**Hand-over after the data-centre visit**

The customer links switches and servers across its halls, too far apart for copper. It wants a 30 m active optical cable with a 100G QSFP28 plug fixed to each end. It expects to buy 50,000 a year. It wants a mid-priced product.

**What the cable must do**
- Carry four lanes each way at 25.78 Gb/s.
- Draw at most 2.5 W an end, at 3.3 V.
- Work with the plug's case at 0 to 70 °C.
- Let the switch pass its emissions test with every port filled.
- Be swapped by hand, without tools, while the hosts run. Ports are 22 mm apart, and the cabinet door closes 100 mm from their face.
- Let go with 30 N or less, and re-arm itself.
- Bear 90 N on the cord while latched, and 90 N on whatever the technician pulls.
- Run round 30 mm bends in the cable guides, and never lie tighter in its pack.

**What it plugs into (SFF-8661, SFF-8679)**
- Plug section 18.35 x 8.5 mm, for at least 52.4 mm from the tip. The cage's heat sink rides on its flat upper face.
- Stop recess in that face, at least 10.6 wide and 1.2 deep, ending 4.2 mm from the tip.
- Latch shoulders 29.6 mm behind the stop face, for two spring flaps in the cage's sides.
- Contact card 16.4 x 1.0 mm, its edge 2.5 mm ahead of the stop face and its underside 2.25 mm above the plug's lower face. It has 38 pads at 0.8 mm.

**How it ships**
- One cable to a pack that opens and closes by hand.
- Both plug labels can be read without opening it.
- The pack fits a carton of 340 x 240 x 35 mm inside.

## Design

Positions in a plug run from its tip (y) and up from the seam between the shell halves (z).

**1. What the brief loads**

Three cases size the plug. The cord pulls 90 N against the latch. A technician pulls 90 N on the release. About 2 W leaves chips inside a closed shell whose face may already be at 70 °C. The carton sizes the pack.

**2. Eight fibres and a mirror**

Each lane gets its own 850 nm laser and fibre. Four wavelengths on one fibre would save glass, but need four kinds of laser and a multiplexer in each plug, too dear for a mid-priced cable.

The lasers shine up from the board, while the fibres lie along it. Bending the fibres down to the lasers loses: a quarter turn needs its own radius in height, and the inside is 6.9 mm high. Standing the lasers upright takes 25 Gb/s tracks round a corner. So a moulded lens block turns the light at a 45° face. Its PPSU, taken at an index of 1.64, reflects totally beyond 38°, so the face needs no coating.

The fibres end in a bought MT ferrule on two posts of the block, held by a spring clip. Block and fibres can then be made and tested apart.

**3. A shell cast in two halves**

Both halves are zinc die castings, nickel plated. Folded sheet can't give the 1.55 mm latch pockets, spring seats and heat ribs in one piece, and milling 200,000 halves a year costs too much machine time. The castings need draft inside and slides for their side grooves.

Beside the 16.4 mm card only 1 mm is left on each side, too little for a screw. The cover therefore hooks in at the tip and takes two M2 x 10 screws at the rear, with 5 mm of thread in the housing.

For emissions, a 0.65 mm tongue overlaps the seam by 1 mm. A conductive silicone bead along each side is squeezed from 0.65 to 0.5 mm, or 23%. A conductive O-ring closes the cord's entry.

**4. Release from 74 mm away**

With ports 22 mm apart, 3.65 mm is free between plugs, so a lever at the port leaves no room for a finger. A loop-shaped tab reaches 73.7 mm behind the plug's shoulder instead.

- The tab pulls a slider of 0.4 mm stainless steel 304. Near each arm's tip a ramp rises 1.05 mm over the 2.4 mm stroke, at 24°, and lifts the cage's flap flush with the plug's side.
- The slider's bridge then meets the rear wall of its channel, and further pull draws out the plug.
- Two springs re-arm it. Each has a rate of 70,000 x 0.3⁴ / (8 x 1.7³ x 16) = 0.9 N/mm. Together they give 4.3 N at rest and 8.7 N drawn back.
- The springs push inboard of the arms and would splay the tips out of the shell. The arms are toed in by 1.5° against that.

The tab is TPU moulded through holes in the slider's tails. Its two rails carry 90 N / 12.9 mm² = 7 MPa in tension. The grip pulls 0.85 mm above their middle, which adds up to 45 x 0.85 / 3.2 = 12 MPa in bending. The steel is loaded most where the 4.8 x 0.4 mm tails step inward by 0.775 mm: pull and bending reach at most 45 x (1/1.92 + 2.95/1.54 + 0.775/0.128) = 380 MPa, so the strip is quarter-hard.

**5. Keeping the pull off the glass**

Eight 0.125 mm fibres have 0.098 mm² between them, so 90 N would put 920 MPa into them. The cord's aramid yarn takes the pull instead. A copper sleeve crimps it on a zinc anchor, whose square flange sits in both halves and also stops twist. The flange bears on about 20 mm², at 4.4 MPa. If the flaps cover the latch shoulders fully, these see 45 N / 3.25 mm² = 14 MPa.

The fibres slide freely through the anchor and lie in a bow of 30 mm radius, which takes up the play of board and anchor. A slitted TPE boot eases the cord's bend.

**6. Two ways out for the heat**

The heat sink touches the housing, but the board's underside faces the cover. The lower path alone would send all the heat across the seam. So there are two:

- A 9 x 7 mm silicone pad under the chips presses on a pedestal of the cover. At 0.8 mm and 5 W/mK it has 2.5 K/W.
- Two small pads beside the ferrule press on ribs of the housing, right under the heat sink.

I estimate the chips at 19 °C above the heat-sink face.

**7. A pack set by 30 m of cord**

One flat layer at 3.25 mm pitch covers 97,500 mm². Round a 60 mm hole that makes a disc of 357 mm, too big for the carton. Up to twelve turns across and eight layers high give a coil 171 mm across. The plugs lie beside it, label up, so that the leads needn't cross it.

Tray and lid are thermoformed from clear PET. Moulded boxes would need far dearer tools for walls this large and thin.

**8. How each piece is made**

- *Housing, cover, anchor:* die cast, tumbled and nickel plated. The housing's screw holes are cored small and tapped.
- *Slider, clip:* progressive dies, so one thickness and round bends.
- *Return springs:* coiled from stainless wire.
- *Tab:* moulded over the slider.
- *Boot, lens block:* injection moulded. The boot's slits open along the pull; the block needs polished inserts and a slide.
- *Crimp sleeve:* cold formed from copper and pierced.
- *Board:* six-layer FR4, 1 mm thick, with chips, laser arrays and photodiode arrays bonded and wired. The controller and other soldered parts aren't in the model yet.
- *Pads and labels:* die cut.
- *Tray, lid:* thermoformed and die cut, with 5° on outer walls, 3° in pockets and snap beads only 0.45 mm deep, so that they strip off the tool.
- *Bought:* dies, ferrule, cord, O-ring, eyelet, screws, straps and gasket compound.

**9. Order of assembly**

1. Solder the board, then bond the arrays, chips and wires. Move the lens block to the most light and glue it.
2. Thread boot, sleeve, eyelet, anchor and O-ring on the cord. Glue and polish the ferrule.
3. Push the eyelet into the jacket, fan the yarn over the anchor, crimp the sleeve and pull the boot over it.
4. Push the ferrule on its posts. Add clip and top pads.
5. Cure the gaskets in the housing. Swing on the slider with its tab, and put in the springs.
6. Lay in board, anchor and boot. Add the lower pad.
7. Hook in the cover, swing it shut and drive the screws.
8. Program, test and label. Coil, strap and pack.

**10. Against the brief**

| Target | Verdict |
|---|---|
| 30 m | Met: cut to 30 m, never under |
| Plug section and length | Met: 18.35 x 8.5 mm for 52.5 mm |
| Stop recess | Missed in width: 11 wide, 1.3 deep, ending at 4.2 mm, but its 0.4 mm corners leave 10.2 mm of flat stop face where 10.6 is needed. Before release the recess must grow to at least 10.6 + 2 x 0.4 = 11.4 mm as cast and plated, to be tested with a gauge; the model doesn't have this change yet and still shows 11 mm |
| Latch shoulders | Met: 29.6 mm |
| Card | Met: 16.4 x 1.0 mm, edge 2.5 mm ahead of the stop face, underside 2.25 mm up; the 38 pads at 0.8 mm are still to be drawn in the board's artwork |
| Lanes, emissions | To be tested |
| 2.5 W an end | About 2.2 W estimated, 1.96 W of it in the dies; to be tested |
| Case 0 to 70 °C | Not shown: chips at about 89 °C at the hot end, to be set against their makers' limits, the lasers' above all, before release; to be tested |
| Ports 22 mm apart | Met: 18.6 mm at the tab |
| Door at 100 mm | Met: boot and a 30 mm bend reach 87 mm from the shoulder |
| Swap without tools | Met by hand: pull, then push until it clicks. For running hosts the board needs staggered pads and an inrush limit, which the model lacks; to be tested |
| Release within 30 N, re-arms | About 20 N estimated; both to be tested |
| 90 N on cord and tab | Anchor at 7 MPa, the tab's rails at up to 19 MPa, slider at up to 380 MPa; tab, slider, crimp and latch to be tested |
| 30 mm bends | Met in the pack: about 42 mm in the leads, 48 mm in the coil; the cord is to be tested in the guides |
| Carton | Met: 302 x 214 x 30.2 mm |
| Labels readable, pack opens by hand | Labels met; lid force to be tested |
| Mid price | Not costed |

Two open points, and a trade-off I accept:
- The shallow beads hold the lid with an estimated 3 to 6 N, while tray and cable weigh about 4 N. Lifted by its lid, the pack may drop open. Before release it needs a firmer hold, such as a band, or the buyer's answer on carrying it by its tray.
- The toe-in keeps the slider's arms in by only about 0.1 N, so its angle needs a tolerance, worked out before release, and checking in production.
- The shell is shielded but not watertight.

design.py (build123d, millimetres) builds the pieces and their assembly, and ends with product, the parts list, where each made piece names the folder of its shop programs. Its other words: bodies: what moves as one, the first standing still; joins: how the copies of a body hold; joints: a tree, each at 0 in the pose drawn; after: joints that move first; holds_by: the pair that keeps a setting, or hand, or load; loose: taken away before the rest moves; flexible: thin and springy; stops: copies that meet at the end of a range; springs: their two ends; cables: drawn only; order: each copy with the way it comes from, and how far; show: about six seconds of the product at work; set: formed after fitting; in_place: wound, tied or threaded where it sits; yearly: how many are made in a year; spec: the ratings, loads, sizes and flows of such a product; tools: tool points with their payload. Part 1 of 2:

FILE: design.py
"""100G QSFP28 active optical cable, 30 m: two transceiver plugs on a fibre cord, coiled in a clear tray."""
from math import radians, sqrt, tan

from build123d import *


# A plug's own frame: y runs from the tip to the cord, z = 0 is the seam, +z points to the heat-sink face.
# Faces that mate with the host's cage and connector: QSFP28 module, SFF-8661
HALF_W, HALF_H = 18.35 / 2, 8.5 / 2
STOP_Y, STOP_W, STOP_D = 4.2, 11, 1.3  # recess for the cage's stop tab
LATCH_Y, SHOULDER_Y = STOP_Y + 29.6, STOP_Y + 48.3  # latch shoulders, start of the hump
CARD_W, CARD_T, CARD_Y, CARD_Z = 16.4, 1, STOP_Y - 2.5, 2.25 - HALF_H
CARD_TOP = CARD_Z + CARD_T

# Shell
LENGTH, FRONT_Y, EDGE_R, LEAD_IN = 72.4, 7.7, 0.3, 0.3
LIP_W, LIP_T, STEP_Y, STEP_Z = 14, 0.65, 62.8, -5.75
NOSE_Z, RAIL_Z, GUSSET_Z = 2.25, 1.5, 0.6
HOOK_X, HOOK_Y, CATCH_Y, BEAK_Y, BEAK_Z = 8.35, 9, 10.1, 10.7, -3.1
SCREW_X, SCREW_Y, HEAD_D, HEAD_H, SEAT_D, SEAT_Z = 6, 68.5, 3.5, 0.6, 3.9, -5
SCREW_D, SCREW_L, CLEARANCE_D = 2, 10, 2.3
LABEL_W, LABEL_L, LABEL_Y, LABEL_T, LABEL_SINK, PATCH_R = 15.5, 30, 27.8, 0.1, 0.15, 0.8
HUMP_Z, DECK_Z, ROOM_Z = 6.5, 5.6, 3.45
ROOM = [(7.3, 9), (7.3, 26), (5.7, 28.2), (5.7, 46), (3.8, 49), (3.8, 60.3)]  # half of the inside
TONGUE_W, PLAY, CARD_GAP, TRACKS_W = 0.65, 0.1, 0.3, 14  # overlap at the seam, and room over the board's tracks
GASKET_W, GASKET_H, GLAND_W, GLAND_D, GASKET_Y = 0.55, 0.65, 0.8, 0.5, 11.2  # the seam's gasket and its groove
POSTS, POST_D = [(5.5, 41), (-5.5, 42)], 1.6  # staggered, so that the board fits one way
DRAFT, CORE_DRAFT = 1, 2

# Release
STROKE, STRIP, BEND_R, CORNER_R, SLIDE_GAP = 2.4, 0.4, 0.4, 0.2, 0.2
GROOVE_D, POCKET_D, POCKET_END, SHOULDER_BEVEL = 0.6, 1.55, 43.5, 0.3
ARM_X, CREST_X, DIP_X, TAIL_X = HALF_W - 0.25, HALF_W - STRIP / 2, HALF_W - 1.25, 8.15  # middle of the strip
TIP_Y, RAMP_Y, RAMP_END, RAMP_H, ARM_H = 29.6, LATCH_Y + SLIDE_GAP, 34.5, 1.2, 3.8  # the ramp rises over the whole stroke, at 24 degrees
GROOVE_H = ARM_H + 2 * SLIDE_GAP
BRIDGE_Y, BRIDGE_END, BRIDGE_Z = 63, 68.8, DECK_Z + SLIDE_GAP
TAIL_END, TAIL_Z, TAIL_R, KEY_D, KEYS = 82.4, 4.8, 0.55, 2.2, [(77.4, 2.4), (80.4, 2.4)]
LUG_Y, LUG_H, LUG_X, LUG_CUT, RELIEF = 56, 1.8, 6.2, 3.6, 0.5
LUG_ROOT, HAUNCH = LUG_Y - STRIP - BEND_R, [(53.9, 4.2), (51.6, ARM_H / 2)]  # the arm is taller where the lug is cut from it
# Each arm is toed in, so that its spring's push on the lug can't splay it out of the groove. Fitted, it is all but straight, and is drawn so
TOE_Y, TOE_R, TOE_FREE, TOE_FITTED = 61, 4, 1.5, 0.1
SPRING_X, SPRING_Z, SPRING_D, SPRING_WIRE, SPRING_L, SPRING_FREE, SPRING_COILS = 6.85, 0.9, 2, 0.3, 9, 11.4, 16
ARM_PLAN = [(DIP_X, TIP_Y), (CREST_X, 30.7), (CREST_X, RAMP_Y - STROKE), (DIP_X, RAMP_Y), (DIP_X, 38.5), (ARM_X, 40.2),
            (ARM_X, 73.5), (TAIL_X, 74.8), (TAIL_X, TAIL_END)]
ARM_SIDE = [(BRIDGE_Y, BRIDGE_Z - BEND_R), (BRIDGE_Y, HAUNCH[0][1]), *HAUNCH, (RAMP_END, ARM_H / 2), (RAMP_END, RAMP_H / 2),
            (TIP_Y, RAMP_H / 2), (TIP_Y, -RAMP_H / 2), (RAMP_END, -RAMP_H / 2), (RAMP_END, -ARM_H / 2), (BRIDGE_END, -ARM_H / 2),
            (LENGTH, 0), (TAIL_END, 0), (TAIL_END, TAIL_Z), (BRIDGE_END, TAIL_Z), (BRIDGE_END, BRIDGE_Z - BEND_R)]

# Pull tab
TAB_W, TAB_Y, TAB_END, TAB_Z = 18.6, 75.6, 126.2, 6
RAIL_W, WEB_Y = 2.2, 113.7
RAIL_H, WEB_T = 3, 1.3
ROOT_Z, ROOT_END, ROOT_FOOT, ROOT_BEVEL = -1.5, 83.2, 86.7, 2.5

# Boot and cord entry
CORD_D, BOOT_D, BOOT_WAIST, BOOT_TIP = 3, 7.2, (6.7, 90.7), (4.4, 107.7)
SLIT_Y, SLIT_PITCH, SLITS, SLIT_W, SLIT_WEB = 96.1, 2.4, 5, 0.5, 1.2
COLLAR_D, COLLAR_Y, COLLAR_L = 8.2, 69.7, 1.5  # the boot's collar
BOOT_GRIP, BOOT_BORE = 0.15, 3.2  # the boot is stretched on the sleeve, and clears the cord
FLANGE_W, FLANGE_Y, FLANGE_L, NECK_D, NECK_END = 6.6, 62.4, 1.5, 5.3, 65.8  # anchor
SPIGOT_Y, RING_BORE, RING_T, RING_SEAT, RING_Y = 60.2, 4, 1, 5.6, 61  # the anchor's spigot and its O-ring
BARB_D, BARB_END, ANCHOR_BORE, BARB_YS, BARB_DEPTH = 5, 72, 1.8, (67.3, 68.8, 70.3), 0.2
SLEEVE_Y, SLEEVE_STEP, SLEEVE_END, SLEEVE_T, CRIMP_D = 66.2, 73.5, 77, 0.5, 2.8
EYELET_D, EYELET_T, EYELET_L, EYELET_HEAD = 2, 0.3, 6, 3  # under the jacket

# Optical engine
BOARD_END = 45
DIE_X, DIE_Y, DIE_W, DIE_L, DIE_H = 2.1, 28.5, 3.6, 2, 0.2
ARRAY_X, ARRAY_W, ARRAY_L, ARRAY_GAP = 1, 1, 0.4, 0.1  # each array lies hard behind its chip, and is as high
ARRAY_Y = DIE_Y + DIE_L / 2 + ARRAY_GAP + ARRAY_L / 2
WIRE_D, LAND_PITCH, LAND_OFF = 0.025, 0.3, 0.45  # bond wires, and their lands before and behind a chip
FRONT_LANDS = [DIE_X + LAND_PITCH * k for k in range(6, -7, -1)]  # four pairs between grounds
REAR_LANDS = FRONT_LANDS[:6]  # three of the bus, three of the supply
PAD_W, PAD_L, PAD_Y, PAD_T, PAD_GAP = 9, 7, 29, 1, 0.8
TOP_PAD_W, TOP_PAD_L, TOP_PAD_X, TOP_PAD_Y, TOP_PAD_T, TOP_PAD_GAP, TOP_PAD_R = 1.7, 6, 4.75, 36.7, 0.5, 0.4, 0.5
RIB_X, RIB_W, RIB_Y, RIB_END = 4.95, 2.5, 33.4, 43.6  # the housing's heat ribs, at their roots
LENS_W, LENS_Y, LENS_END, PORCH_Z, TOWER_W, TOWER_Y, LENS_TOP = 10.6, 25.4, 33, 1.1, 7.4, 27.2, 2.6
CHANNELS = [side * (ARRAY_X + 0.25 * (k - 1.5)) for side in (1, -1) for k in range(4)]  # MT positions 1 to 4 and 9 to 12
INDEX, MICRO_D, ARRAY_FOCUS, FIBRE_FOCUS = 1.64, 0.24, 0.4, 0.5
WINDOW_W, WINDOW_L, MIRROR_W, PORT_W, PORT_H = 8.6, 5, 4.6, 3.4, 0.8
MT_W, MT_H, MT_L, MT_PIN, MT_PITCH = 6.4, 2.5, 8, 0.7, 4.6  # MT ferrule, IEC 61754-5
MT_COLLAR, MT_PIN_L, GUIDE_D, DIAMOND_W = (7, 2, 3), 1.5, MT_PIN - 0.01, 0.5
BEAM_Z = CARD_TOP + MT_COLLAR[2] / 2 + PLAY / 2  # the board backs the ferrule's collar, so that it can't tip on the posts
RIBBON_W, RIBBON_T, BUNDLE_W, FIBRE_R = 2.9, 0.3, 1, 30
FIBRE_WAY = [(LENS_END, BEAM_Z), (44, BEAM_Z), (53, 2.1), (64, 0), (BARB_END + EYELET_L + 1, 0)]  # the bow takes up the play of board and anchor
CLIP_W, CLIP_T, CLIP_R, FORK_W, FORK_Z, CLIP_KNEE, CLIP_FLARE, CLIP_LEAD = 6.6, 0.25, 1, 3.4, 1.15, 0, 30, 0.9
CLIP_LEAN, CLIP_SQUEEZE = 1, 0.75
CLIP_HALF = (LENS_END + MT_L - LENS_Y + CLIP_T - CLIP_SQUEEZE) / 2
CLIP_LEG = [(CLIP_HALF + CLIP_LEAD * tan(radians(CLIP_FLARE)), CLIP_KNEE - CLIP_LEAD), (CLIP_HALF, CLIP_KNEE),
            (CLIP_HALF + CLIP_LEAN, LENS_TOP + CLIP_T / 2)]

# Where the plugs lie, label side up
PLUG_X, PLUG_Y, PLUG_Z = 113.5, -80.2, 21.1
PLUGS = [Location((x, PLUG_Y, PLUG_Z), (0, 180, 0)) for x in (-PLUG_X, PLUG_X)]

# Coil: the cord's way through the bundle, as (turn counted from the outside, layer); the turns lie in even layers
COIL_R, TURN_PITCH, LAYER_PITCH = 84, 3.25, 3.05
WINDING = [(0, 5), (0, 2), (1, 2), (1, 1), (2, 1), (2, 0), (10, 0), (10, 1), (3, 1), (3, 2), (11, 2), (11, 3), (1, 3), (1, 4),
           (11, 4), (11, 5), (2, 5), (2, 6), (9, 6), (9, 7), (1, 7), (1, 6), (0, 6)]
LEAD_R, LEAD_Y = 42, 87.5
STRAP_W, STRAP_T, STRAP_IN, STRAP_R, STRAP_LAP = 30, 1, 43.6, 5.5, 24

# Tray and lid
SHEET, WALL_DRAFT, POCKET_DRAFT, FORM_R = 0.45, 5, 3, 1.4  # walls as formed, and draft
TRAY_W, TRAY_L, TRAY_H, TRAY_R = 283.5, 193.3, 29.2, 11
RIM_W, RIM_L, RIM_R = 302, 214, 14
NOTCH_D, FRONT_NOTCH, SIDE_NOTCH, SIDE_NOTCH_Y = 4, 73, 41, 12
BEAD_X, BEAD_Z, BEAD_L, BEAD_H = 87, 7.5, 52, 7
BEAD_D, BEAD_FLANK, BEAD_R = 0.45, 60, 1  # the snap beads are shallow, so that the walls strip off the tools
WELL_R, WELL_CORNER, HUB_R = 89.5, 3.4, 33
HUB_Z, PANEL_D, PRESS_GAP, LID_GAP = 24, 2.4, 1, 0.5  # levels inside, and the lid's room over the deck
LANE_IN, LANE_OUT, LANE_END, HORN_END, LANE_R, HORN_R = 101, 128.5, 92.5, 68, 45, 32
TROUGH_X, TROUGH_Y, TROUGH_END, TROUGH_R = 136.5, -49.7, -17.3, 7
BAY_W, BAY_Y, BAY_R, POCKET_R = 32, -88, 6, 2.5
WAIST_W, WAIST_Y, WAIST_L, WAIST_R = 20.4, -62.8, 3.2, 1.5  # two waists grip each plug: one in its bay, one behind the trough
LEDGE_Z, LEDGE_END = 21.5, 41
BED_W, BED_Y, BED_END, BED_R = 22.5, -83, 49, 4
PANEL_W, PANEL_L, PRESS_W, PRESS_L, PRESS_Y = 97, 68, 32, 20, -34.5
TAG_W, TAG_L, TAG_Y = 40, 20, 2
LID_H, LID_PLAY = TRAY_H + LID_GAP + SHEET, LID_GAP * tan(radians(WALL_DRAFT))  # the lid nests closely on the tray's taper
LID_LIFT, PLUG_LIFT = 140, 35  # unpacking

ENDS, SCREW, AQUA = (1, 2), "Screw, thread lock", "#6fd3dc plastic"
CHIPS, ARRAYS = ("Laser driver", "Receiver amplifier"), ("Laser array", "Photodiode array")


def span(u0, u1, v0, v1, r=0, mode=Mode.ADD):
    """A rectangle in the open sketch, given by its limits."""
    with Locations(((u0 + u1) / 2, (v0 + v1) / 2)):
        if r:
            RectangleRounded(abs(u1 - u0), abs(v1 - v0), r, mode=mode)
        else:
            Rectangle(abs(u1 - u0), abs(v1 - v0), mode=mode)


def outline(corners):
    """A polygon in the open sketch."""
    area = sum(a[0] * b[1] - b[0] * a[1] for a, b in zip(corners, corners[1:] + corners[:1]))
    Polygon(*(corners if area > 0 else corners[::-1]), align=None)


def both_sides(half):
    return half + [(-x, y) for x, y in reversed(half)]


def bent_strip(corners, thickness, radius):
    """The edge view of a strip whose middle runs through the corners, with bends of that inner radius."""
    with BuildSketch() as edge:
        with BuildLine():
            FilletPolyline(*corners, radius=radius + thickness / 2)
        trace(line_width=thickness)
    return edge.sketch


def tapered(plan, start, end, draft):
    """A prism on a plan, from one height up or down to another, that narrows by the draft on its way."""
    with BuildPart() as prism:
        extrude(plan, abs(end - start), taper=draft)
        if end < start:
            mirror(about=Plane.XY, mode=Mode.REPLACE)
    return Pos(0, 0, start) * prism.part


def square_plan(x, y, width, length, radius=0):
    with BuildSketch() as plan:
        span(x - width / 2, x + width / 2, y - length / 2, y + length / 2, radius)
    return plan.sketch


def round_plan(x, y, diameter):
    with BuildSketch() as plan:
        with Locations((x, y)):
            Circle(diameter / 2)
    return plan.sketch


def room_plan(grow=0):
    with BuildSketch() as plan:
        outline(both_sides(ROOM))
        fillet([v for v in plan.vertices() if ROOM[0][1] + 1 < v.Y < ROOM[-1][1] - 1], 2)
        fillet([*plan.vertices().group_by(Axis.Y)[0], *plan.vertices().group_by(Axis.Y)[-1]], 1)
        if grow:
            offset(amount=grow)
    return plan.sketch


def side_cuts(way):
    """What the die's slides cut into the sides of the housing (way 1) or the cover (way -1)."""
    side = Plane.YZ.offset(HALF_W)
    with BuildPart() as cuts:
        with BuildSketch(side):  # groove for the arm
            span(LATCH_Y, LENGTH + 1, 0, way * GROOVE_H / 2)
            if way > 0:  # room for the slider's haunch and cheek
                outline([(y - SLIDE_GAP, z + SLIDE_GAP) for y, z in [(LENGTH, HAUNCH[0][1]), *HAUNCH]] + [(HAUNCH[1][0], 0), (LENGTH, 0)])
                span(BRIDGE_Y, LENGTH + 1, 0, HUMP_Z)
        extrude(amount=-GROOVE_D)
        with BuildSketch(side):  # pocket for the cage's flap, and the ramp's slot in the latch shoulder
            span(LATCH_Y, POCKET_END, 0, way * GROOVE_H / 2)
            span(TIP_Y - 2 * SLIDE_GAP, LATCH_Y, 0, way * (RAMP_H / 2 + SLIDE_GAP))
        extrude(amount=-POCKET_D)
        with BuildSketch():  # a lifted flap rides off over this bevel
            outline([(HALF_W, LATCH_Y - SHOULDER_BEVEL), (HALF_W, LATCH_Y), (HALF_W - SHOULDER_BEVEL, LATCH_Y)])
        extrude(amount=way * GROOVE_H / 2)
        mirror(about=Plane.YZ)
    return cuts.part


def heat_ribs():
    """A rib at each side of the ferrule. It presses a pad on the board's copper, and leads the dies' heat straight to the heat-sink face."""
    return [tapered(square_plan(x, (RIB_Y + RIB_END) / 2, RIB_W, RIB_END - RIB_Y, 0.4), ROOM_Z, CARD_TOP + TOP_PAD_GAP, CORE_DRAFT) for x in (RIB_X, -RIB_X)]


def room(way):
    """The room in a shell half; the cover has a pedestal that presses the thermal pad under the dies."""
    with BuildPart() as space:
        add(tapered(room_plan(), 0, way * ROOM_Z, CORE_DRAFT))
        if way < 0:
            add(tapered(square_plan(0, PAD_Y, PAD_W, PAD_L, 0.6), -ROOM_Z, CARD_Z - PAD_GAP, CORE_DRAFT), mode=Mode.SUBTRACT)
        else:
            add(heat_ribs(), mode=Mode.SUBTRACT)
        fillet(space.edges().group_by(Axis.Z)[-1 if way > 0 else 0], 0.3)
    return space.part


def inside_cuts(way):
    """What the die's core leaves open in a shell half: the room, and the seats of springs, anchor and boot."""
    with BuildPart() as cuts:
        with BuildSketch():  # spring pocket, and the slot for the lug; the housing takes the spring's whole depth
            span(SPRING_X - SPRING_D / 2 - PLAY, SPRING_X + SPRING_D / 2 + PLAY, LUG_ROOT, LUG_Y + SPRING_L)
            span(SPRING_X, HALF_W, LUG_ROOT, LUG_Y + STROKE + 2 * SLIDE_GAP)
        extrude(amount=SPRING_Z + way * (SPRING_D / 2 + PLAY))
        if way > 0:
            fillet(cuts.edges().group_by(Axis.Z)[-1], 0.2)
        mirror(about=Plane.YZ)
        add(room(way))
        slot = square_plan(0, FLANGE_Y + FLANGE_L / 2, FLANGE_W + 3 * PLAY, FLANGE_L + 2 * PLAY)  # for the anchor's flange
        add(tapered(slot, 0, way * (FLANGE_W / 2 + PLAY), DRAFT))
        with BuildSketch():  # round seats of the anchor's spigot, O-ring and neck, the sleeve and the boot
            span(0, RING_BORE / 2 + PLAY, ROOM[-1][1] - 1, RING_Y)
            span(0, RING_SEAT / 2, RING_Y, FLANGE_Y)
            span(0, NECK_D / 2 + PLAY / 2, FLANGE_Y, NECK_END)
            span(0, BARB_D / 2 + SLEEVE_T + 3 * PLAY, NECK_END - 2 * PLAY, COLLAR_Y)
            span(0, COLLAR_D / 2 + PLAY, COLLAR_Y - PLAY, COLLAR_Y + COLLAR_L)
            span(0, BOOT_D / 2, COLLAR_Y, LENGTH + 1)
        revolve(axis=Axis.Y)
    return cuts.part


def shell_blank(profile):
    """A shell half before it is hollowed: its side view at full width, with the long outer edges rounded."""
    with BuildPart() as blank:
        with BuildSketch(Plane.YZ):
            outline(profile)
        extrude(amount=HALF_W, both=True)
        fillet([e for e in blank.edges().filter_by(Axis.Y) if abs(e.center().Z) >= HALF_H - 0.01], EDGE_R)
    return blank.part


def lean(depth):
    return abs(depth) * tan(radians(DRAFT))


def lead_ins(y, half_width, top, bottom):
    """What a chamfer takes off two upright edges that lead into the cage."""
    with BuildPart() as cuts:
        with BuildSketch(Plane.XY.offset(top)):
            outline([(half_width - 2 * LEAD_IN, y - LEAD_IN), (half_width + LEAD_IN, y - LEAD_IN), (half_width + LEAD_IN, y + 2 * LEAD_IN)])
        extrude(amount=bottom - top)
        mirror(about=Plane.YZ)
    return cuts.part


def make_housing(hole=SCREW_D):
    """The heat-sink half of the shell. hole: the size of the screw holes, which are cast smaller and tapped."""
    with BuildPart() as housing:
        add(shell_blank([(0, NOSE_Z), (0, HALF_H), (SHOULDER_Y, HALF_H), (SHOULDER_Y + lean(HUMP_Z), HUMP_Z), (LENGTH - lean(HUMP_Z), HUMP_Z),
                         (LENGTH, 0), (FRONT_Y, 0), (FRONT_Y, NOSE_Z)]))
        with BuildSketch(Plane.YZ):  # lead-in under the cage's roof and heat sink
            outline([(0, HALF_H - LEAD_IN), (0, HALF_H), (2 * LEAD_IN, HALF_H)])
        extrude(amount=HALF_W, both=True, mode=Mode.SUBTRACT)
        with BuildSketch():  # groove for the seam's gaskets
            add(room_plan(TONGUE_W + GLAND_W))
            add(room_plan(TONGUE_W), mode=Mode.SUBTRACT)
            span(-HALF_W, HALF_W, 0, GASKET_Y - 2 * PLAY, mode=Mode.SUBTRACT)
        extrude(amount=GLAND_D, mode=Mode.SUBTRACT)
        with BuildSketch(Plane.XY.offset(DECK_Z)):  # channel for the slider's bridge: its two walls end the stroke
            span(-HALF_W, HALF_W, BRIDGE_Y, BRIDGE_END + STROKE)
        extrude(amount=HUMP_Z - DECK_Z, mode=Mode.SUBTRACT)
        with BuildSketch(Plane.XY.offset(HALF_H)):  # recess for the cage's stop
            span(-STOP_W / 2, STOP_W / 2, -1, STOP_Y, 0.4)
        extrude(amount=-STOP_D, mode=Mode.SUBTRACT)
        extrude(room_plan(TONGUE_W), -CARD_TOP, dir=(0, 0, -1))  # tongue, on which the board lies
        extrude(room_plan(), -CARD_TOP, dir=(0, 0, -1), mode=Mode.SUBTRACT)
        with BuildSketch(Plane.XY.offset(CARD_TOP)):  # room over the board's tracks
            span(-TRACKS_W / 2, TRACKS_W / 2, FRONT_Y, ROOM[0][1] + 1)
        extrude(amount=CARD_GAP, mode=Mode.SUBTRACT)
        add(inside_cuts(1), mode=Mode.SUBTRACT)
        add(heat_ribs())
        for x, y in POSTS:  # posts that locate the board
            add(tapered(round_plan(x, y, POST_D + 2 * lean(ROOM_Z - CARD_TOP)), ROOM_Z, CARD_Z + PLAY, DRAFT))
        for x in (HOOK_X, -HALF_W):
            with BuildSketch(Plane.YZ.offset(x)):  # rail beside the connector, and the hook for the cover's toe
                outline([(0, NOSE_Z), (0, RAIL_Z), (STOP_Y, RAIL_Z), (FRONT_Y, GUSSET_Z), (FRONT_Y, NOSE_Z)])
                outline([(FRONT_Y, 0), (FRONT_Y + lean(HALF_H), LEAD_IN - HALF_H), (FRONT_Y + 2 * LEAD_IN, -HALF_H), (BEAK_Y, -HALF_H),
                         (BEAK_Y, BEAK_Z - 2 * PLAY), (CATCH_Y, BEAK_Z), (HOOK_Y, BEAK_Z), (HOOK_Y, 0)])
            extrude(amount=HALF_W - HOOK_X)
        add([lead_ins(0, HALF_W, HALF_H, 0), lead_ins(FRONT_Y, HALF_W, 0, -HALF_H)], mode=Mode.SUBTRACT)
        add(side_cuts(1), mode=Mode.SUBTRACT)
        with Locations((SCREW_X, SCREW_Y), (-SCREW_X, SCREW_Y)):
            Hole(hole / 2)
    return housing.part

def make_cover():
    """The label half of the shell."""
    ledge = CARD_Z - PLAY
    with BuildPart() as cover:
        add(shell_blank([(FRONT_Y, 0), (FRONT_Y, -HALF_H), (STEP_Y, -HALF_H), (STEP_Y, STEP_Z), (LENGTH - lean(STEP_Z), STEP_Z), (LENGTH, 0)]))
        with BuildSketch(Plane.XY.offset(-HALF_H)):  # lip that guards the contacts
            span(-LIP_W / 2, LIP_W / 2, CARD_Y, FRONT_Y + 1, 0.4)
        extrude(amount=LIP_T)
        with BuildSketch(Plane.YZ):  # its lead-in
            outline([(CARD_Y, LEAD_IN - HALF_H), (CARD_Y, -HALF_H), (CARD_Y + 2 * LEAD_IN, -HALF_H)])
        extrude(amount=LIP_W / 2, both=True, mode=Mode.SUBTRACT)
        with BuildSketch():  # rebate for the tongue and the board, open in front
            add(room_plan(TONGUE_W + PLAY))
            span(-CARD_W / 2 - PLAY, CARD_W / 2 + PLAY, FRONT_Y, BEAK_Y)
        extrude(amount=ledge, mode=Mode.SUBTRACT)
        with BuildSketch(Plane.XY.offset(ledge)):  # room over the board's tracks
            span(-TRACKS_W / 2, TRACKS_W / 2, FRONT_Y, ROOM[0][1] + 1)
            span(-CARD_W / 2 - PLAY, CARD_W / 2 + PLAY, FRONT_Y, HOOK_Y)
        extrude(amount=PLAY - CARD_GAP, mode=Mode.SUBTRACT)
        add(inside_cuts(-1), mode=Mode.SUBTRACT)
        add(side_cuts(-1), mode=Mode.SUBTRACT)
        add(hook_notches(), mode=Mode.SUBTRACT)
        with BuildSketch(Plane.XY.offset(-HALF_H)):  # recess for the label
            with Locations((0, LABEL_Y)):
                RectangleRounded(LABEL_W + 0.5, LABEL_L + 0.5, 1)
        extrude(amount=LABEL_SINK, mode=Mode.SUBTRACT)
        for x in (SCREW_X, -SCREW_X):  # counterbores and cored holes for the screws
            add(tapered(round_plan(x, SCREW_Y, SEAT_D), STEP_Z, SEAT_Z, CORE_DRAFT), mode=Mode.SUBTRACT)
            add(tapered(round_plan(x, SCREW_Y, CLEARANCE_D + 2 * lean(SEAT_Z)), 0, SEAT_Z, DRAFT), mode=Mode.SUBTRACT)
    return cover.part


def hook_notches():
    """Room for the housing's hooks in the cover. What stays behind each post is a toe, which comes tight under its beak as the cover is swung shut."""
    with BuildPart() as notches:
        with BuildSketch(Plane.YZ.offset(HALF_W)):
            span(FRONT_Y, HOOK_Y + 1.5 * PLAY, -HALF_H, 0)
            span(FRONT_Y, BEAK_Y + 1.5 * PLAY, -HALF_H, BEAK_Z)
            outline([(HOOK_Y, 0), (HOOK_Y, -PLAY), (CATCH_Y, 0)])  # the heel on which it rocks
        extrude(amount=HOOK_X - PLAY - HALF_W)
        mirror(about=Plane.YZ)
    return notches.part


def make_gasket():
    """A bead that is dispensed on the floor of the housing's groove, along one side of the seam from the hook to the anchor's O-ring."""
    middle = room_plan(TONGUE_W + GLAND_W / 2).wire()
    with BuildPart() as gasket:
        way = Wire((middle & square_plan(HALF_W + RING_SEAT / 2 + 2 * PLAY, GASKET_Y + LENGTH / 2, 2 * HALF_W, LENGTH)).edges())
        with BuildSketch(Plane(way @ 0, x_dir=(0, 0, 1), z_dir=way % 0)):
            RectangleRounded(GASKET_H, GASKET_W, 0.2)
        sweep(path=way)
    return gasket.part


def make_o_ring():
    with BuildPart() as ring:
        Torus((RING_BORE + RING_T) / 2, RING_T / 2, rotation=(90, 0, 0))
    return ring.part


def make_slider():
    """Two arms on a bridge. Drawn back, the crest near each tip lifts a flap of the cage off its shoulder."""
    with BuildPart() as slider:
        extrude(bent_strip(ARM_PLAN, STRIP, BEND_R), HUMP_Z, both=True)
        with BuildSketch(Plane.YZ) as side:
            outline(ARM_SIDE)
            fillet(side.vertices().filter_by(lambda v: v.Y < TAIL_Z - PLAY or v.X > LENGTH), CORNER_R)
            fillet(side.vertices().sort_by_distance((BRIDGE_END, TAIL_Z))[0], TAIL_R)  # the tab's whole pull goes round this corner into the bridge
            with Locations((LUG_ROOT + (LUG_CUT - RELIEF) / 2, SPRING_Z)):  # window round the lug
                RectangleRounded(LUG_CUT + RELIEF, LUG_H + 2 * RELIEF, CORNER_R, mode=Mode.SUBTRACT)
            with Locations(*KEYS):  # the tab's plastic runs through these
                Circle(KEY_D / 2, mode=Mode.SUBTRACT)
        extrude(amount=2 * HALF_W, mode=Mode.INTERSECT)
        lug = [(ARM_X, LUG_ROOT - 1), (ARM_X, LUG_Y - STRIP / 2), (LUG_X, LUG_Y - STRIP / 2)]
        extrude(Pos(0, 0, SPRING_Z) * bent_strip(lug, STRIP, BEND_R), LUG_H / 2, both=True)
        mirror(about=Plane.YZ)
        with BuildSketch(Plane.XZ.offset(-BRIDGE_END)):
            add(bent_strip(both_sides([(ARM_X, BRIDGE_Z + STRIP / 2), (ARM_X, TAIL_Z)][::-1]), STRIP, BEND_R))
        extrude(amount=BRIDGE_END - BRIDGE_Y)
    return slider.part


def make_pull_tab(keyed=True):
    """Its origin is at the roots. keyed: less the slider's tails, over which it is moulded."""
    r, inner = TAB_W / 2, TAB_W / 2 - RAIL_W
    with BuildPart() as tab:
        with BuildSketch(mode=Mode.PRIVATE) as loop:
            span(-r, r, TAB_Y, TAB_END - r)
            with Locations((0, TAB_END - r)):
                Circle(r)
            span(-inner, inner, TAB_Y, WEB_Y, mode=Mode.SUBTRACT)
        add(tapered(loop.sketch, TAB_Z, ROOT_Z, DRAFT))
        with BuildSketch(Plane.YZ):  # the rails are lower than the roots
            outline([(ROOT_END, ROOT_Z), (ROOT_FOOT, TAB_Z - RAIL_H), (TAB_END, TAB_Z - RAIL_H), (TAB_END, ROOT_Z)])
        extrude(amount=r, both=True, mode=Mode.SUBTRACT)
        with BuildSketch(Plane.XY.offset(TAB_Z - RAIL_H)):  # finger dish
            with Locations((0, TAB_END - r)):
                Circle(inner + 0.3)
            span(-inner - 0.3, inner + 0.3, WEB_Y, TAB_END - r)
            span(-r, r, TAB_Y, WEB_Y, mode=Mode.SUBTRACT)
        extrude(amount=RAIL_H - WEB_T, mode=Mode.SUBTRACT)
        with BuildSketch(Plane.XY.offset(ROOT_Z)):  # bevels at the roots
            outline(both_sides([(r - 0.8, TAB_Y), (inner, TAB_Y + ROOT_BEVEL)]))
        extrude(amount=0.9, mode=Mode.SUBTRACT)
        if keyed:
            add(make_slider(), mode=Mode.SUBTRACT)
    return Part([Pos(0, -TAB_Y) * tab.part.solid()])


def make_spring():
    with BuildPart() as spring:
        with BuildSketch():
            Circle(SPRING_D / 2)
            Circle(SPRING_D / 2 - SPRING_WIRE, mode=Mode.SUBTRACT)
        extrude(amount=SPRING_L)
    return spring.part


def make_screw():
    with BuildPart() as screw:
        Cylinder(HEAD_D / 2, HEAD_H, align=(Align.CENTER, Align.CENTER, Align.MIN))
        fillet(screw.edges().sort_by(Axis.Z)[-1], 0.3)
        Cylinder(SCREW_D / 2, SCREW_L, align=(Align.CENTER, Align.CENTER, Align.MAX))
        for plane in (Plane.XZ, Plane.YZ):  # cross recess
            with BuildSketch(plane):
                outline(both_sides([(1, HEAD_H), (0.3, -0.4)]))
            extrude(amount=0.2, both=True, mode=Mode.SUBTRACT)
    return screw.part


def make_board():
    """Card edge to SFF-8661; the board's underside is z = 0."""
    with BuildPart() as board:
        with BuildSketch() as plan:
            add(room_plan(TONGUE_W))
            outline(both_sides([(CARD_W / 2, CARD_Y), (CARD_W / 2, HOOK_Y), (ROOM[0][0] + TONGUE_W, BEAK_Y)]))
            span(-CARD_W, CARD_W, BOARD_END, LENGTH, mode=Mode.SUBTRACT)
            chamfer(plan.vertices().group_by(Axis.Y)[0], 0.3)
            for x, y in POSTS:
                with Locations((x * 1.2, y)):
                    SlotCenterToCenter(abs(x) * 0.4, POST_D + PLAY, mode=Mode.SUBTRACT)
        extrude(amount=CARD_T)
    return board.part


def make_chip(width, length, height):
    with BuildPart() as chip:
        Box(width, length, height, align=(Align.CENTER, Align.CENTER, Align.MIN))
    return chip.part


def make_patch(width, length, thickness, radius=PATCH_R):
    """A die-cut pad or label."""
    with BuildPart() as patch:
        with BuildSketch():
            RectangleRounded(width, length, radius)
        extrude(amount=thickness)
    return patch.part


def make_pad():
    return make_patch(PAD_W, PAD_L, PAD_T)


def make_top_pad():
    return make_patch(TOP_PAD_W, TOP_PAD_L, TOP_PAD_T, TOP_PAD_R)


def make_label():
    return make_patch(LABEL_W, LABEL_L, LABEL_T)


def make_lid_label():
    return make_patch(TAG_W, TAG_L, LABEL_T)


def sag(focus, r):
    """How far a micro-lens falls back at that radius: a hyperboloid, which collimates the whole cone from its focus."""
    radius = focus * (INDEX - 1)
    return r ** 2 / (radius + sqrt(radius ** 2 + (INDEX ** 2 - 1) * r ** 2))


def micro_lens(focus):
    """A lens on the z axis, with its focus at the origin."""
    curve = [(r, focus + sag(focus, r)) for r in (MICRO_D / 2 * k / 4 for k in range(5))]
    with BuildPart() as lens:
        with BuildSketch(Plane.XZ):
            with BuildLine():
                Spline(*curve)
                Polyline(curve[-1], (MICRO_D / 2, focus + PLAY), (0, focus + PLAY), curve[0])
            make_face()
        revolve(axis=Axis.Z)
    return lens.part


def make_lens_block():
    """It covers chips, arrays and bond wires. One row of lenses collimates the beams over the arrays,
    the pocket's 45 degree face turns them, and a second row focuses them into the fibres."""
    rise, array_top = LENS_TOP - BEAM_Z, CARD_TOP + DIE_H
    array_rim, fibre_rim = (focus + sag(focus, MICRO_D / 2) for focus in (ARRAY_FOCUS, FIBRE_FOCUS))
    with BuildPart() as lens:
        add(tapered(square_plan(0, LENS_END, LENS_W, 2 * (LENS_END - LENS_Y)), CARD_TOP, PORCH_Z, DRAFT))
        chamfer(lens.edges().filter_by(Axis.X).group_by(Axis.Z)[-1].sort_by(Axis.Y)[0], 0.5)
        add(tapered(square_plan(0, LENS_END, TOWER_W, 2 * (LENS_END - TOWER_Y)), PORCH_Z, LENS_TOP, DRAFT))
        fillet(lens.edges(Select.LAST).group_by(Axis.Z)[0], 0.4)
        split(bisect_by=Plane.XZ.offset(-LENS_END))  # the ferrule's seat is square to the beams
        with BuildSketch(Plane.XY.offset(CARD_TOP)):  # rib in the clip's fork
            span(PLAY - FORK_W / 2, FORK_W / 2 - PLAY, LENS_Y - 0.8, LENS_Y + PLAY)
        extrude(amount=BEAM_Z - CARD_TOP)
        add(mound(square_plan(0, PAD_Y, WINDOW_W, WINDOW_L, 0.6), array_top + array_rim, CARD_TOP, 0.2), mode=Mode.SUBTRACT)  # room for the dies
        with BuildSketch(Plane.YZ):  # mirror pocket
            outline([(ARRAY_Y + rise, LENS_TOP), (ARRAY_Y - 0.3, BEAM_Z - 0.3), (ARRAY_Y - 1.3, BEAM_Z - 0.3), (ARRAY_Y - 1.4, LENS_TOP)])
        extrude(amount=MIRROR_W / 2, both=True, mode=Mode.SUBTRACT)
        fillet([e for e in lens.edges(Select.LAST) if e.center().Z < LENS_TOP - PLAY], 0.3)
        with BuildSketch(Plane.XZ.offset(-LENS_END)):  # port in the seat
            span(-PORT_W / 2, PORT_W / 2, BEAM_Z - PORT_H / 2, BEAM_Z + PORT_H / 2, 0.2)
        extrude(amount=fibre_rim, mode=Mode.SUBTRACT)
        with Locations(*((x, ARRAY_Y, array_top) for x in CHANNELS)):
            add(micro_lens(ARRAY_FOCUS))
        with Locations(*(Location((x, LENS_END, BEAM_Z), (90, 0, 0)) for x in CHANNELS)):
            add(micro_lens(FIBRE_FOCUS))
        with BuildSketch(Plane.XZ.offset(-LENS_END)):  # guide posts for the MT ferrule: a diamond pin, and a round one
            with Locations((MT_PITCH / 2, BEAM_Z)):
                Circle(GUIDE_D / 2)
                Polygon((DIAMOND_W / 2, 0), (0, DIAMOND_W), (-DIAMOND_W / 2, 0), (0, -DIAMOND_W), mode=Mode.INTERSECT)
            with Locations((-MT_PITCH / 2, BEAM_Z)):
                Circle(GUIDE_D / 2)
        extrude(amount=-MT_PIN_L)
        chamfer(lens.edges().group_by(Axis.Y)[-1], 0.08)
    return lens.part


def make_ferrule():
    with BuildPart() as ferrule:
        with BuildSketch(Plane.XZ):
            Rectangle(MT_W, MT_H)
        extrude(amount=-MT_L)
        with Locations((0, MT_L - MT_COLLAR[1] / 2)):
            Box(*MT_COLLAR)
        with BuildSketch(Plane.XZ):  # guide holes, and one slot for the row of twelve fibre holes
            with GridLocations(MT_PITCH, 0, 2, 1):
                Circle(MT_PIN / 2)
            Rectangle(RIBBON_W + PLAY, RIBBON_T + PLAY)
        extrude(amount=-MT_L, mode=Mode.SUBTRACT)
    return ferrule.part


def make_clip():
    """A spring with two forked legs, which presses the ferrule against the lens block."""
    with BuildPart() as clip:
        with BuildSketch(Plane.YZ):
            add(bent_strip(both_sides(CLIP_LEG), CLIP_T, CLIP_R))
        extrude(amount=CLIP_W / 2, both=True)
        with BuildSketch(Plane.XZ):  # the fork straddles the ribbon
            span(-FORK_W / 2, FORK_W / 2, -HALF_H, FORK_Z, 0.4)
        extrude(amount=2 * CLIP_HALF, both=True, mode=Mode.SUBTRACT)
    return clip.part


def make_anchor():
    with BuildPart() as anchor:
        with BuildSketch() as half:
            span(0, RING_BORE / 2, SPIGOT_Y, FLANGE_Y + FLANGE_L / 2)
            span(0, NECK_D / 2, FLANGE_Y + FLANGE_L / 2, NECK_END)
            span(0, BARB_D / 2, NECK_END, BARB_END)
            fillet(half.vertices().group_by(Axis.Y)[-1].sort_by(Axis.X)[-1], 0.8)  # the yarn turns over this edge
            chamfer(half.vertices().group_by(Axis.Y)[0].sort_by(Axis.X)[-1], 0.2)
            with Locations(*((BARB_D / 2 + BARB_DEPTH, y) for y in BARB_YS)):  # grooves that take the yarn and the crimp
                Circle(2 * BARB_DEPTH, mode=Mode.SUBTRACT)
        revolve(axis=Axis.Y)
        for way in (1, -1):  # the square flange keeps the cord from twisting
            add(tapered(square_plan(0, FLANGE_Y + FLANGE_L / 2, FLANGE_W, FLANGE_L), 0, way * FLANGE_W / 2, DRAFT))
        add(anchor_bore(), mode=Mode.SUBTRACT)
    return anchor.part


def anchor_bore():
    with BuildPart() as bore:
        with BuildSketch():
            outline([(0, SPIGOT_Y), (ANCHOR_BORE / 2 + 1.5 * lean(BARB_END - SPIGOT_Y), SPIGOT_Y), (ANCHOR_BORE / 2, BARB_END), (0, BARB_END)])
        revolve(axis=Axis.Y)
    return bore.part


def sleeve_profile(grow, dents=()):
    r = BARB_D / 2 + grow
    beads = [p for y in dents for p in ((r, y - 0.3), (r - 0.15, y), (r, y + 0.3))]
    return [(r, SLEEVE_Y), *beads, (r, BARB_END), (CRIMP_D / 2 + grow, SLEEVE_STEP), (CRIMP_D / 2 + grow, SLEEVE_END)]


def make_sleeve():
    """As crimped: into the anchor's grooves in front; behind, it squeezes the jacket's wall by a fifth on the eyelet. The yarn under it is left out"""
    with BuildPart() as sleeve:
        with BuildSketch():
            outline(sleeve_profile(0, BARB_YS) + sleeve_profile(SLEEVE_T, BARB_YS)[::-1])
        revolve(axis=Axis.Y)
    return sleeve.part


def make_eyelet():
    with BuildPart() as eyelet:
        with BuildSketch() as half:
            span(EYELET_D / 2 - EYELET_T, EYELET_HEAD / 2, 0, EYELET_T)
            span(EYELET_D / 2 - EYELET_T, EYELET_D / 2, 0, EYELET_T + EYELET_L)
            fillet(half.vertices().group_by(Axis.Y)[0].sort_by(Axis.X)[0], EYELET_T)  # the mouth is bent over into the flange
        revolve(axis=Axis.Y)
    return eyelet.part


def boot_bore():
    with BuildPart() as bore:
        with BuildSketch():
            outline([(0, SLEEVE_Y), *sleeve_profile(SLEEVE_T - BOOT_GRIP), (BOOT_BORE / 2 + PLAY / 2, SLEEVE_END + 1),
                     (BOOT_BORE / 2, BOOT_TIP[1]), (0, BOOT_TIP[1])])
        revolve(axis=Axis.Y)
    return bore.part


def make_boot():
    with BuildPart() as boot:
        with BuildSketch():
            outline([(0, COLLAR_Y), (BOOT_D / 2, COLLAR_Y), (BOOT_D / 2, SLEEVE_END), (BOOT_WAIST[0] / 2, BOOT_WAIST[1]),
                     (BOOT_TIP[0] / 2, BOOT_TIP[1]), (0, BOOT_TIP[1])])
            span(0, COLLAR_D / 2, COLLAR_Y, COLLAR_Y + COLLAR_L)
        revolve(axis=Axis.Y)
        add(boot_bore(), mode=Mode.SUBTRACT)
        for k in range(SLITS):  # pairs of slits, each a quarter turn from the last
            with BuildSketch(Plane.XZ.offset(-SLIT_Y - k * SLIT_PITCH)):
                Circle(BOOT_D)
                Rectangle(2 * BOOT_D, SLIT_WEB, rotation=90 * k, mode=Mode.SUBTRACT)
            extrude(amount=SLIT_W / 2, both=True, mode=Mode.SUBTRACT)
    return boot.part


def coil_crossings():
    """Where the cord passes under the straps, back and front in turn. It changes layer on the right and turn on the left."""
    places = [WINDING[0]]
    for goal in WINDING[1:]:
        while (here := places[-1]) != goal:
            if (here[1] == goal[1]) == len(places) % 2:
                places.append(here)
            places.append(tuple(a + (b > a) - (b < a) for a, b in zip(here, goal)))
    floor = SHEET + STRAP_T + CORD_D / 2
    return [Vector(0, (-1) ** k * (COIL_R - turn * TURN_PITCH), floor + layer * LAYER_PITCH) for k, (turn, layer) in enumerate(places)]


def make_coil():
    crossings = coil_crossings()
    with BuildPart() as coil:
        with BuildLine() as way:
            for k, (a, b) in enumerate(zip(crossings, crossings[1:])):
                TangentArc(a, b, tangent=((-1) ** k, 0, 0))
        with BuildSketch(Plane(crossings[0], z_dir=(1, 0, 0))):
            Circle(CORD_D / 2)
        sweep(path=way.wire())
    return coil.part


def make_cord_end():
    """The cord inside a plug: its jacket, then the fibres, which slide in it and fan out to the ferrule. They are drawn as one ribbon"""
    start, inside, r = BARB_END + 2 * EYELET_T, BARB_END + EYELET_L + 2 * EYELET_T, CORD_D / 2
    with BuildPart() as end:
        with BuildSketch(Plane.YZ):
            add(bent_strip(FIBRE_WAY, RIBBON_T, FIBRE_R))
        extrude(amount=RIBBON_W / 2, both=True)
        with BuildSketch():
            outline(both_sides([(RIBBON_W / 2, LENS_END), (RIBBON_W / 2, BOARD_END), (BUNDLE_W / 2, SPIGOT_Y - 2), (BUNDLE_W / 2, BOOT_TIP[1])]))
        extrude(amount=ROOM_Z, both=True, mode=Mode.INTERSECT)
        with BuildSketch():  # the jacket, as it lies between eyelet and sleeve
            outline([(0, inside), (EYELET_D / 2, inside), (EYELET_D / 2, start), (r, start), (CRIMP_D / 2, SLEEVE_STEP), (CRIMP_D / 2, SLEEVE_END),
                     (r, SLEEVE_END + 0.5), (r, BOOT_TIP[1]), (0, BOOT_TIP[1])])
        revolve(axis=Axis.Y)
    return end.part

def make_strap():
    top = max(p.Z for p in coil_crossings()) + CORD_D / 2
    outer = COIL_R + CORD_D / 2 + 0.3
    with BuildPart() as strap:
        with BuildSketch(Plane.YZ):
            span(STRAP_IN - STRAP_T, outer + STRAP_T, SHEET, top + STRAP_T, STRAP_R + STRAP_T)
            span(outer - STRAP_R - STRAP_LAP, outer - STRAP_R, top, top + 2 * STRAP_T)  # the end that laps over
            span(STRAP_IN, outer, SHEET + STRAP_T, top, STRAP_R, mode=Mode.SUBTRACT)
        extrude(amount=STRAP_W / 2, both=True)
    return strap.part


def mound(plan, top, bottom, radius=0, draft=POCKET_DRAFT):
    """A drafted form that has this plan at its top, with a rounded edge there."""
    with BuildPart() as form:
        add(tapered(offset(plan, (top - bottom) * tan(radians(draft)), mode=Mode.PRIVATE), bottom, top, draft))
        if radius:
            fillet(form.edges().group_by(Axis.Z)[-1], radius)
    return form.part


def hollow(plan, top, bottom, radius):
    """A drafted pocket that has this plan at its top, with a rounded floor."""
    with BuildPart() as form:
        add(tapered(plan, top, bottom, POCKET_DRAFT))
        fillet(form.edges().group_by(Axis.Z)[0], radius)
    return form.part


def grown(plan, amount):
    with BuildSketch() as larger:
        add(plan)
        if amount:
            offset(amount=amount)
    return larger.sketch


def wall_plan(grow):
    """The tray's outer wall at the top, with a finger notch in front and at each side."""
    x, y = TRAY_W / 2, TRAY_L / 2
    a, b = SIDE_NOTCH_Y - SIDE_NOTCH / 2, SIDE_NOTCH_Y + SIDE_NOTCH / 2
    with BuildSketch() as plan:
        outline(both_sides([(FRONT_NOTCH / 2, NOTCH_D - y), (FRONT_NOTCH / 2 + NOTCH_D, -y), (x, -y), (x, a - NOTCH_D), (x - NOTCH_D, a),
                            (x - NOTCH_D, b), (x, b + NOTCH_D), (x, y)]))
        fillet([v for v in plan.vertices() if abs(v.X) + abs(v.Y) < x + y - 1], 5)
        fillet([v for v in plan.vertices() if abs(v.X) + abs(v.Y) > x + y - 1], TRAY_R)
    return grown(plan.sketch, grow)


def beads(shrink):
    """The four snap grooves in the tray's front and back walls, or the forms that nest in them, smaller by so much all round."""
    y, draft = TRAY_L / 2 + (TRAY_H - BEAD_Z) * tan(radians(WALL_DRAFT)), 90 - BEAD_FLANK
    less = 2 * (BEAD_D * tan(radians(draft)) + shrink * tan(radians(BEAD_FLANK / 2)))
    with BuildSketch() as floor:
        SlotOverall(BEAD_L - less, BEAD_H - less)
    bead = Location((0, y, BEAD_Z), (90 + WALL_DRAFT, 0, 0)) * mound(floor.sketch, BEAD_D - shrink, -2, BEAD_R - shrink, draft)
    return [Pos(x, 0) * Rot(0, 0, angle) * bead for x in (-BEAD_X, BEAD_X) for angle in (0, 180)]


def rounded_plan(half):
    """A plan that is symmetric about the y axis, from the corners (x, y, radius) of its right half, front to back."""
    corners = half + [(-x, y, r) for x, y, r in reversed(half)]
    with BuildSketch() as plan:
        outline([corner[:2] for corner in corners])
        for x, y, r in corners:
            fillet(plan.vertices().sort_by_distance((x, y, 0))[0], r)
    return plan.sketch


def on_well(plan):
    """The corners where a plan meets the wall of the coil's well."""
    return [v for v in plan.vertices() if abs(Vector(v).length - WELL_R) < 0.01 and abs(v.Y) > 1]


def opening_plan():
    """The tray's opening: the coil's well, the finger troughs, the lanes of the two leads, and the plugs' bays.
    A bay pinches in to its waist, and widens again to a small pocket at each side of the plug."""
    bay, waist = BAY_W / 2, WAIST_W / 2
    flank = [(bay, BAY_Y, BAY_R), (bay, WAIST_Y, POCKET_R), (waist, WAIST_Y, WAIST_R), (waist, WAIST_Y + WAIST_L, WAIST_R),
             (bay, WAIST_Y + WAIST_L, POCKET_R), (bay, TROUGH_Y, WAIST_R)]
    corners = [*((PLUG_X - x, y, r) for x, y, r in reversed(flank)), *((PLUG_X + x, y, r) for x, y, r in flank),
               (TROUGH_X, TROUGH_Y, TROUGH_R - 2), (TROUGH_X, TROUGH_END, TROUGH_R), (PLUG_X + waist, TROUGH_END, WAIST_R),
               (PLUG_X + waist, TROUGH_END + WAIST_L, WAIST_R), (LANE_OUT, TROUGH_END + WAIST_L, POCKET_R), (LANE_OUT, LANE_END, LANE_R)]
    with BuildSketch() as plan:
        add(rounded_plan(corners))
        Circle(WELL_R)
        fillet(on_well(plan), WELL_CORNER)
    return plan.sketch


def horn_plan():
    """The island between the well and the right lane. Its heel is the inner side of the plug's rear waist."""
    heel = PLUG_X - WAIST_W / 2
    step = heel - LANE_IN
    with BuildSketch() as plan:
        add(rounded_plan([(heel, TROUGH_END, WAIST_R), (heel, TROUGH_END + step, WAIST_R), (LANE_IN, TROUGH_END + 2 * step, POCKET_R),
                          (LANE_IN, HORN_END, HORN_R)]))
        Circle(WELL_R, mode=Mode.SUBTRACT)
        fillet(on_well(plan), WELL_CORNER)
    return plan.faces().sort_by(Axis.X)[-1]


def ledge_plans():
    """The ledges beside each plug: one round its nose, and one along its lane's outer wall, which steps down before the tab's end."""
    bay, bed = BAY_W / 2 + 3, BED_W / 2
    nose = rounded_plan([(bay, BAY_Y - 3, 2), (bay, TROUGH_Y, 2), (bed, TROUGH_Y, 2), (bed, BED_Y, BED_R - 1)])
    start = TROUGH_END + SHEET  # within the rear waist
    return [plan for side in (1, -1) for plan in
            (Pos(side * PLUG_X, 0) * nose, square_plan(side * (PLUG_X + (bay + bed) / 2), (start + LEDGE_END) / 2, bay - bed, LEDGE_END - start, 2))]


def tray_form(under):
    """All that lies below the tray's upper face (under = 0) or below its lower face (under = SHEET)."""
    deck, floor = TRAY_H - under, SHEET - under
    bed, channel = PLUG_Z - HALF_H - under, PLUG_Z - HUMP_Z - under
    inner, outer = FORM_R + under, FORM_R - under
    with BuildPart() as terraces:
        add(mound(wall_plan(-under - 1), bed, floor - 1))  # floor of beds, troughs and lanes
        for x in (-PLUG_X, PLUG_X):  # channel for the plug's hump and tab
            start = PLUG_Y + SHOULDER_Y - 2
            plan = grown(square_plan(x, (start + BED_END) / 2, BED_W, BED_END - start, BED_R), under)
            add(hollow(plan, bed, channel, inner - 0.5), mode=Mode.SUBTRACT)
        fillet(terraces.edges().group_by(Axis.Z)[-1], outer - 0.5)
        for plan in ledge_plans():
            add(mound(grown(plan, -under), LEDGE_Z - under, floor, outer))
        add(hollow(round_plan(0, 0, 2 * (WELL_R + 0.5 + under)), deck, floor, inner), mode=Mode.SUBTRACT)
        add(mound(round_plan(0, 0, 2 * (HUB_R - under)), HUB_Z - under, floor - 1, outer + 1))
    with BuildPart() as horns:
        add(mound(grown(horn_plan(), -under), deck, floor - 1, outer))
        mirror(about=Plane.YZ)
    with BuildPart() as form:
        add(mound(wall_plan(-under), deck, floor, draft=WALL_DRAFT))
        add(beads(-under), mode=Mode.SUBTRACT)
        add(tapered(grown(opening_plan(), under + tan(radians(POCKET_DRAFT))), deck + 1, floor - 0.5, POCKET_DRAFT), mode=Mode.SUBTRACT)
        fillet(form.edges().group_by(Axis.Z)[-1], outer)
        add([horns.part, terraces.part])
        with BuildSketch(Plane.XY.offset(floor)):
            RectangleRounded(RIM_W + 2 * under, RIM_L + 2 * under, RIM_R)
        extrude(amount=-3)
    return form.part


def make_tray():
    with BuildPart() as tray:
        add(tray_form(0))
        add(tray_form(SHEET), mode=Mode.SUBTRACT)
    return tray.part


def lid_form(under):
    """All that lies below the lid's upper face (under = 0) or below its lower face (under = SHEET)."""
    top, rim, inner, outer = LID_H - under, 2 * SHEET - under, FORM_R + under, FORM_R - under
    with BuildPart() as form:
        add(mound(wall_plan(SHEET - under), top, rim, draft=WALL_DRAFT))
        add(beads(LID_PLAY + SHEET - under), mode=Mode.SUBTRACT)
        add(hollow(grown(square_plan(0, 0, PANEL_W, PANEL_L, 3), under), top, top - PANEL_D, inner - 0.5), mode=Mode.SUBTRACT)
        for x in (-PLUG_X, PLUG_X):  # pads that keep the plugs in their beds
            plan = grown(square_plan(x, PRESS_Y, PRESS_W, PRESS_L, 5), under)
            add(hollow(plan, top, PLUG_Z + HALF_H + PRESS_GAP + SHEET - under, inner), mode=Mode.SUBTRACT)
        fillet(form.edges().group_by(Axis.Z)[-1], outer)
        with BuildSketch(Plane.XY.offset(rim)):
            RectangleRounded(RIM_W + 2 * under, RIM_L + 2 * under, RIM_R)
        extrude(amount=-3)
    return form.part


def make_lid():
    with BuildPart() as lid:
        add(lid_form(0))
        add(lid_form(SHEET), mode=Mode.SUBTRACT)
    return lid.part


def at(k, x, y, z):
    """A point of plug k (1 or 2) in the product's frame."""
    return list((PLUGS[k - 1] * Pos(x, y, z)).position)


def copies(name, k, count=2):
    """The copies of a piece in plug k."""
    return [f"{name}-{count * (k - 1) + i + 1}" for i in range(count)]


def plug_joins(k):
    pairs = [("Pull tab", "Slider", "overmould"), ("Label", "Cover", "glue"), ("Lens block", "Board", "glue"), ("Ferrule", "Cord end", "glue"),
             ("Crimp sleeve", "Anchor", "crimp"), ("Crimp sleeve", "Cord end", "crimp"), ("Cord end", "Eyelet", "crimp"),
             *((die, "Board", "glue") for die in CHIPS + ARRAYS),  # with silver epoxy
             ("Thermal pad", "Board", "glue")]  # the pads stick by their own tack
    return [*([f"{a}-{k}", f"{b}-{k}", how] for a, b, how in pairs), *([pad, f"Board-{k}", "glue"] for pad in copies("Top thermal pad", k)),
            *([bead, f"Housing-{k}", "glue"] for bead in copies("Seam gasket", k))]  # the gaskets cure in their grooves, and bond to the nickel


def plug_copies(k):
    singles = ("Housing", "Cover", "Label", "Board", *CHIPS, *ARRAYS, "Thermal pad", "Lens block", "Ferrule", "Ferrule clip",
               "Cord end", "Anchor", "O-ring", "Eyelet", "Crimp sleeve", "Boot")
    return [f"{name}-{k}" for name in singles] + [c for name in (SCREW, "Return spring", "Seam gasket", "Top thermal pad") for c in copies(name, k)]


def plug_steps(k):
    up, down, ahead = [0, 0, 1], [0, 0, -1], [0, -1, 0]
    # The die bonder sets each array within 0.003 of its place between the board's two fiducials, and the wires are bonded.
    # The lens block is then aligned live: with a test ferrule on its posts it is moved to the most light on all lanes, and its glue is cured there.
    engine = [{"put": [f"Board-{k}"]}, {"put": [f"{die}-{k}" for die in ARRAYS], "from": down, "travel": 5},
              {"put": [f"{die}-{k}" for die in CHIPS], "from": down, "travel": 5}, {"put": [f"Lens block-{k}"], "from": down, "travel": 5}]
    shell = [{"put": [f"Housing-{k}"]}, {"put": copies("Seam gasket", k), "in_place": "poured"},  # dispensed by a robot, and cured
             {"group": f"release {k}", "steps": [{"put": [f"Slider-{k}"]}, {"put": [f"Pull tab-{k}"], "in_place": "poured"}]},  # injected
             {"put": [f"@release {k}"], "turn": {"at": at(k, 0, BRIDGE_Y, BRIDGE_Z), "axis": [1, 0, 0], "angle": -27}, "path": [[0, 11, -1], [0, 0, 25]]},
             {"put": copies("Return spring", k), "from": up, "travel": 10}]
    return [{"put": [f"Cord end-{k}"]},  # what follows is threaded on before the fibres are fanned out
            {"put": [f"Boot-{k}"], "from": ahead, "travel": 78},
            *({"put": [f"{name}-{k}"], "from": ahead, "travel": 50, "aside": {f"Boot-{k}": [0, 10, 0]}} for name in ("Crimp sleeve", "Eyelet", "Anchor")),
            {"put": [f"O-ring-{k}"], "from": ahead, "travel": 32}, {"put": [f"Ferrule-{k}"], "from": ahead, "travel": 12},
            {"group": f"engine {k}", "steps": engine}, {"put": [f"@engine {k}"], "from": ahead, "travel": 12},
            {"put": [f"Ferrule clip-{k}", *copies("Top thermal pad", k)], "from": down, "travel": 6},
            {"group": f"shell {k}", "steps": shell}, {"put": [f"@shell {k}"], "from": down, "travel": 15},
            {"put": [f"Thermal pad-{k}"], "from": up, "travel": 8},
            {"put": [f"Cover-{k}"], "turn": {"at": at(k, 0, CATCH_Y, BEAK_Z), "axis": [1, 0, 0], "angle": 4.3}, "path": [[0, 1.8, 0], [0, 0, 12]]},
            {"put": copies(SCREW, k) + [f"Label-{k}"], "from": up, "travel": 15}]
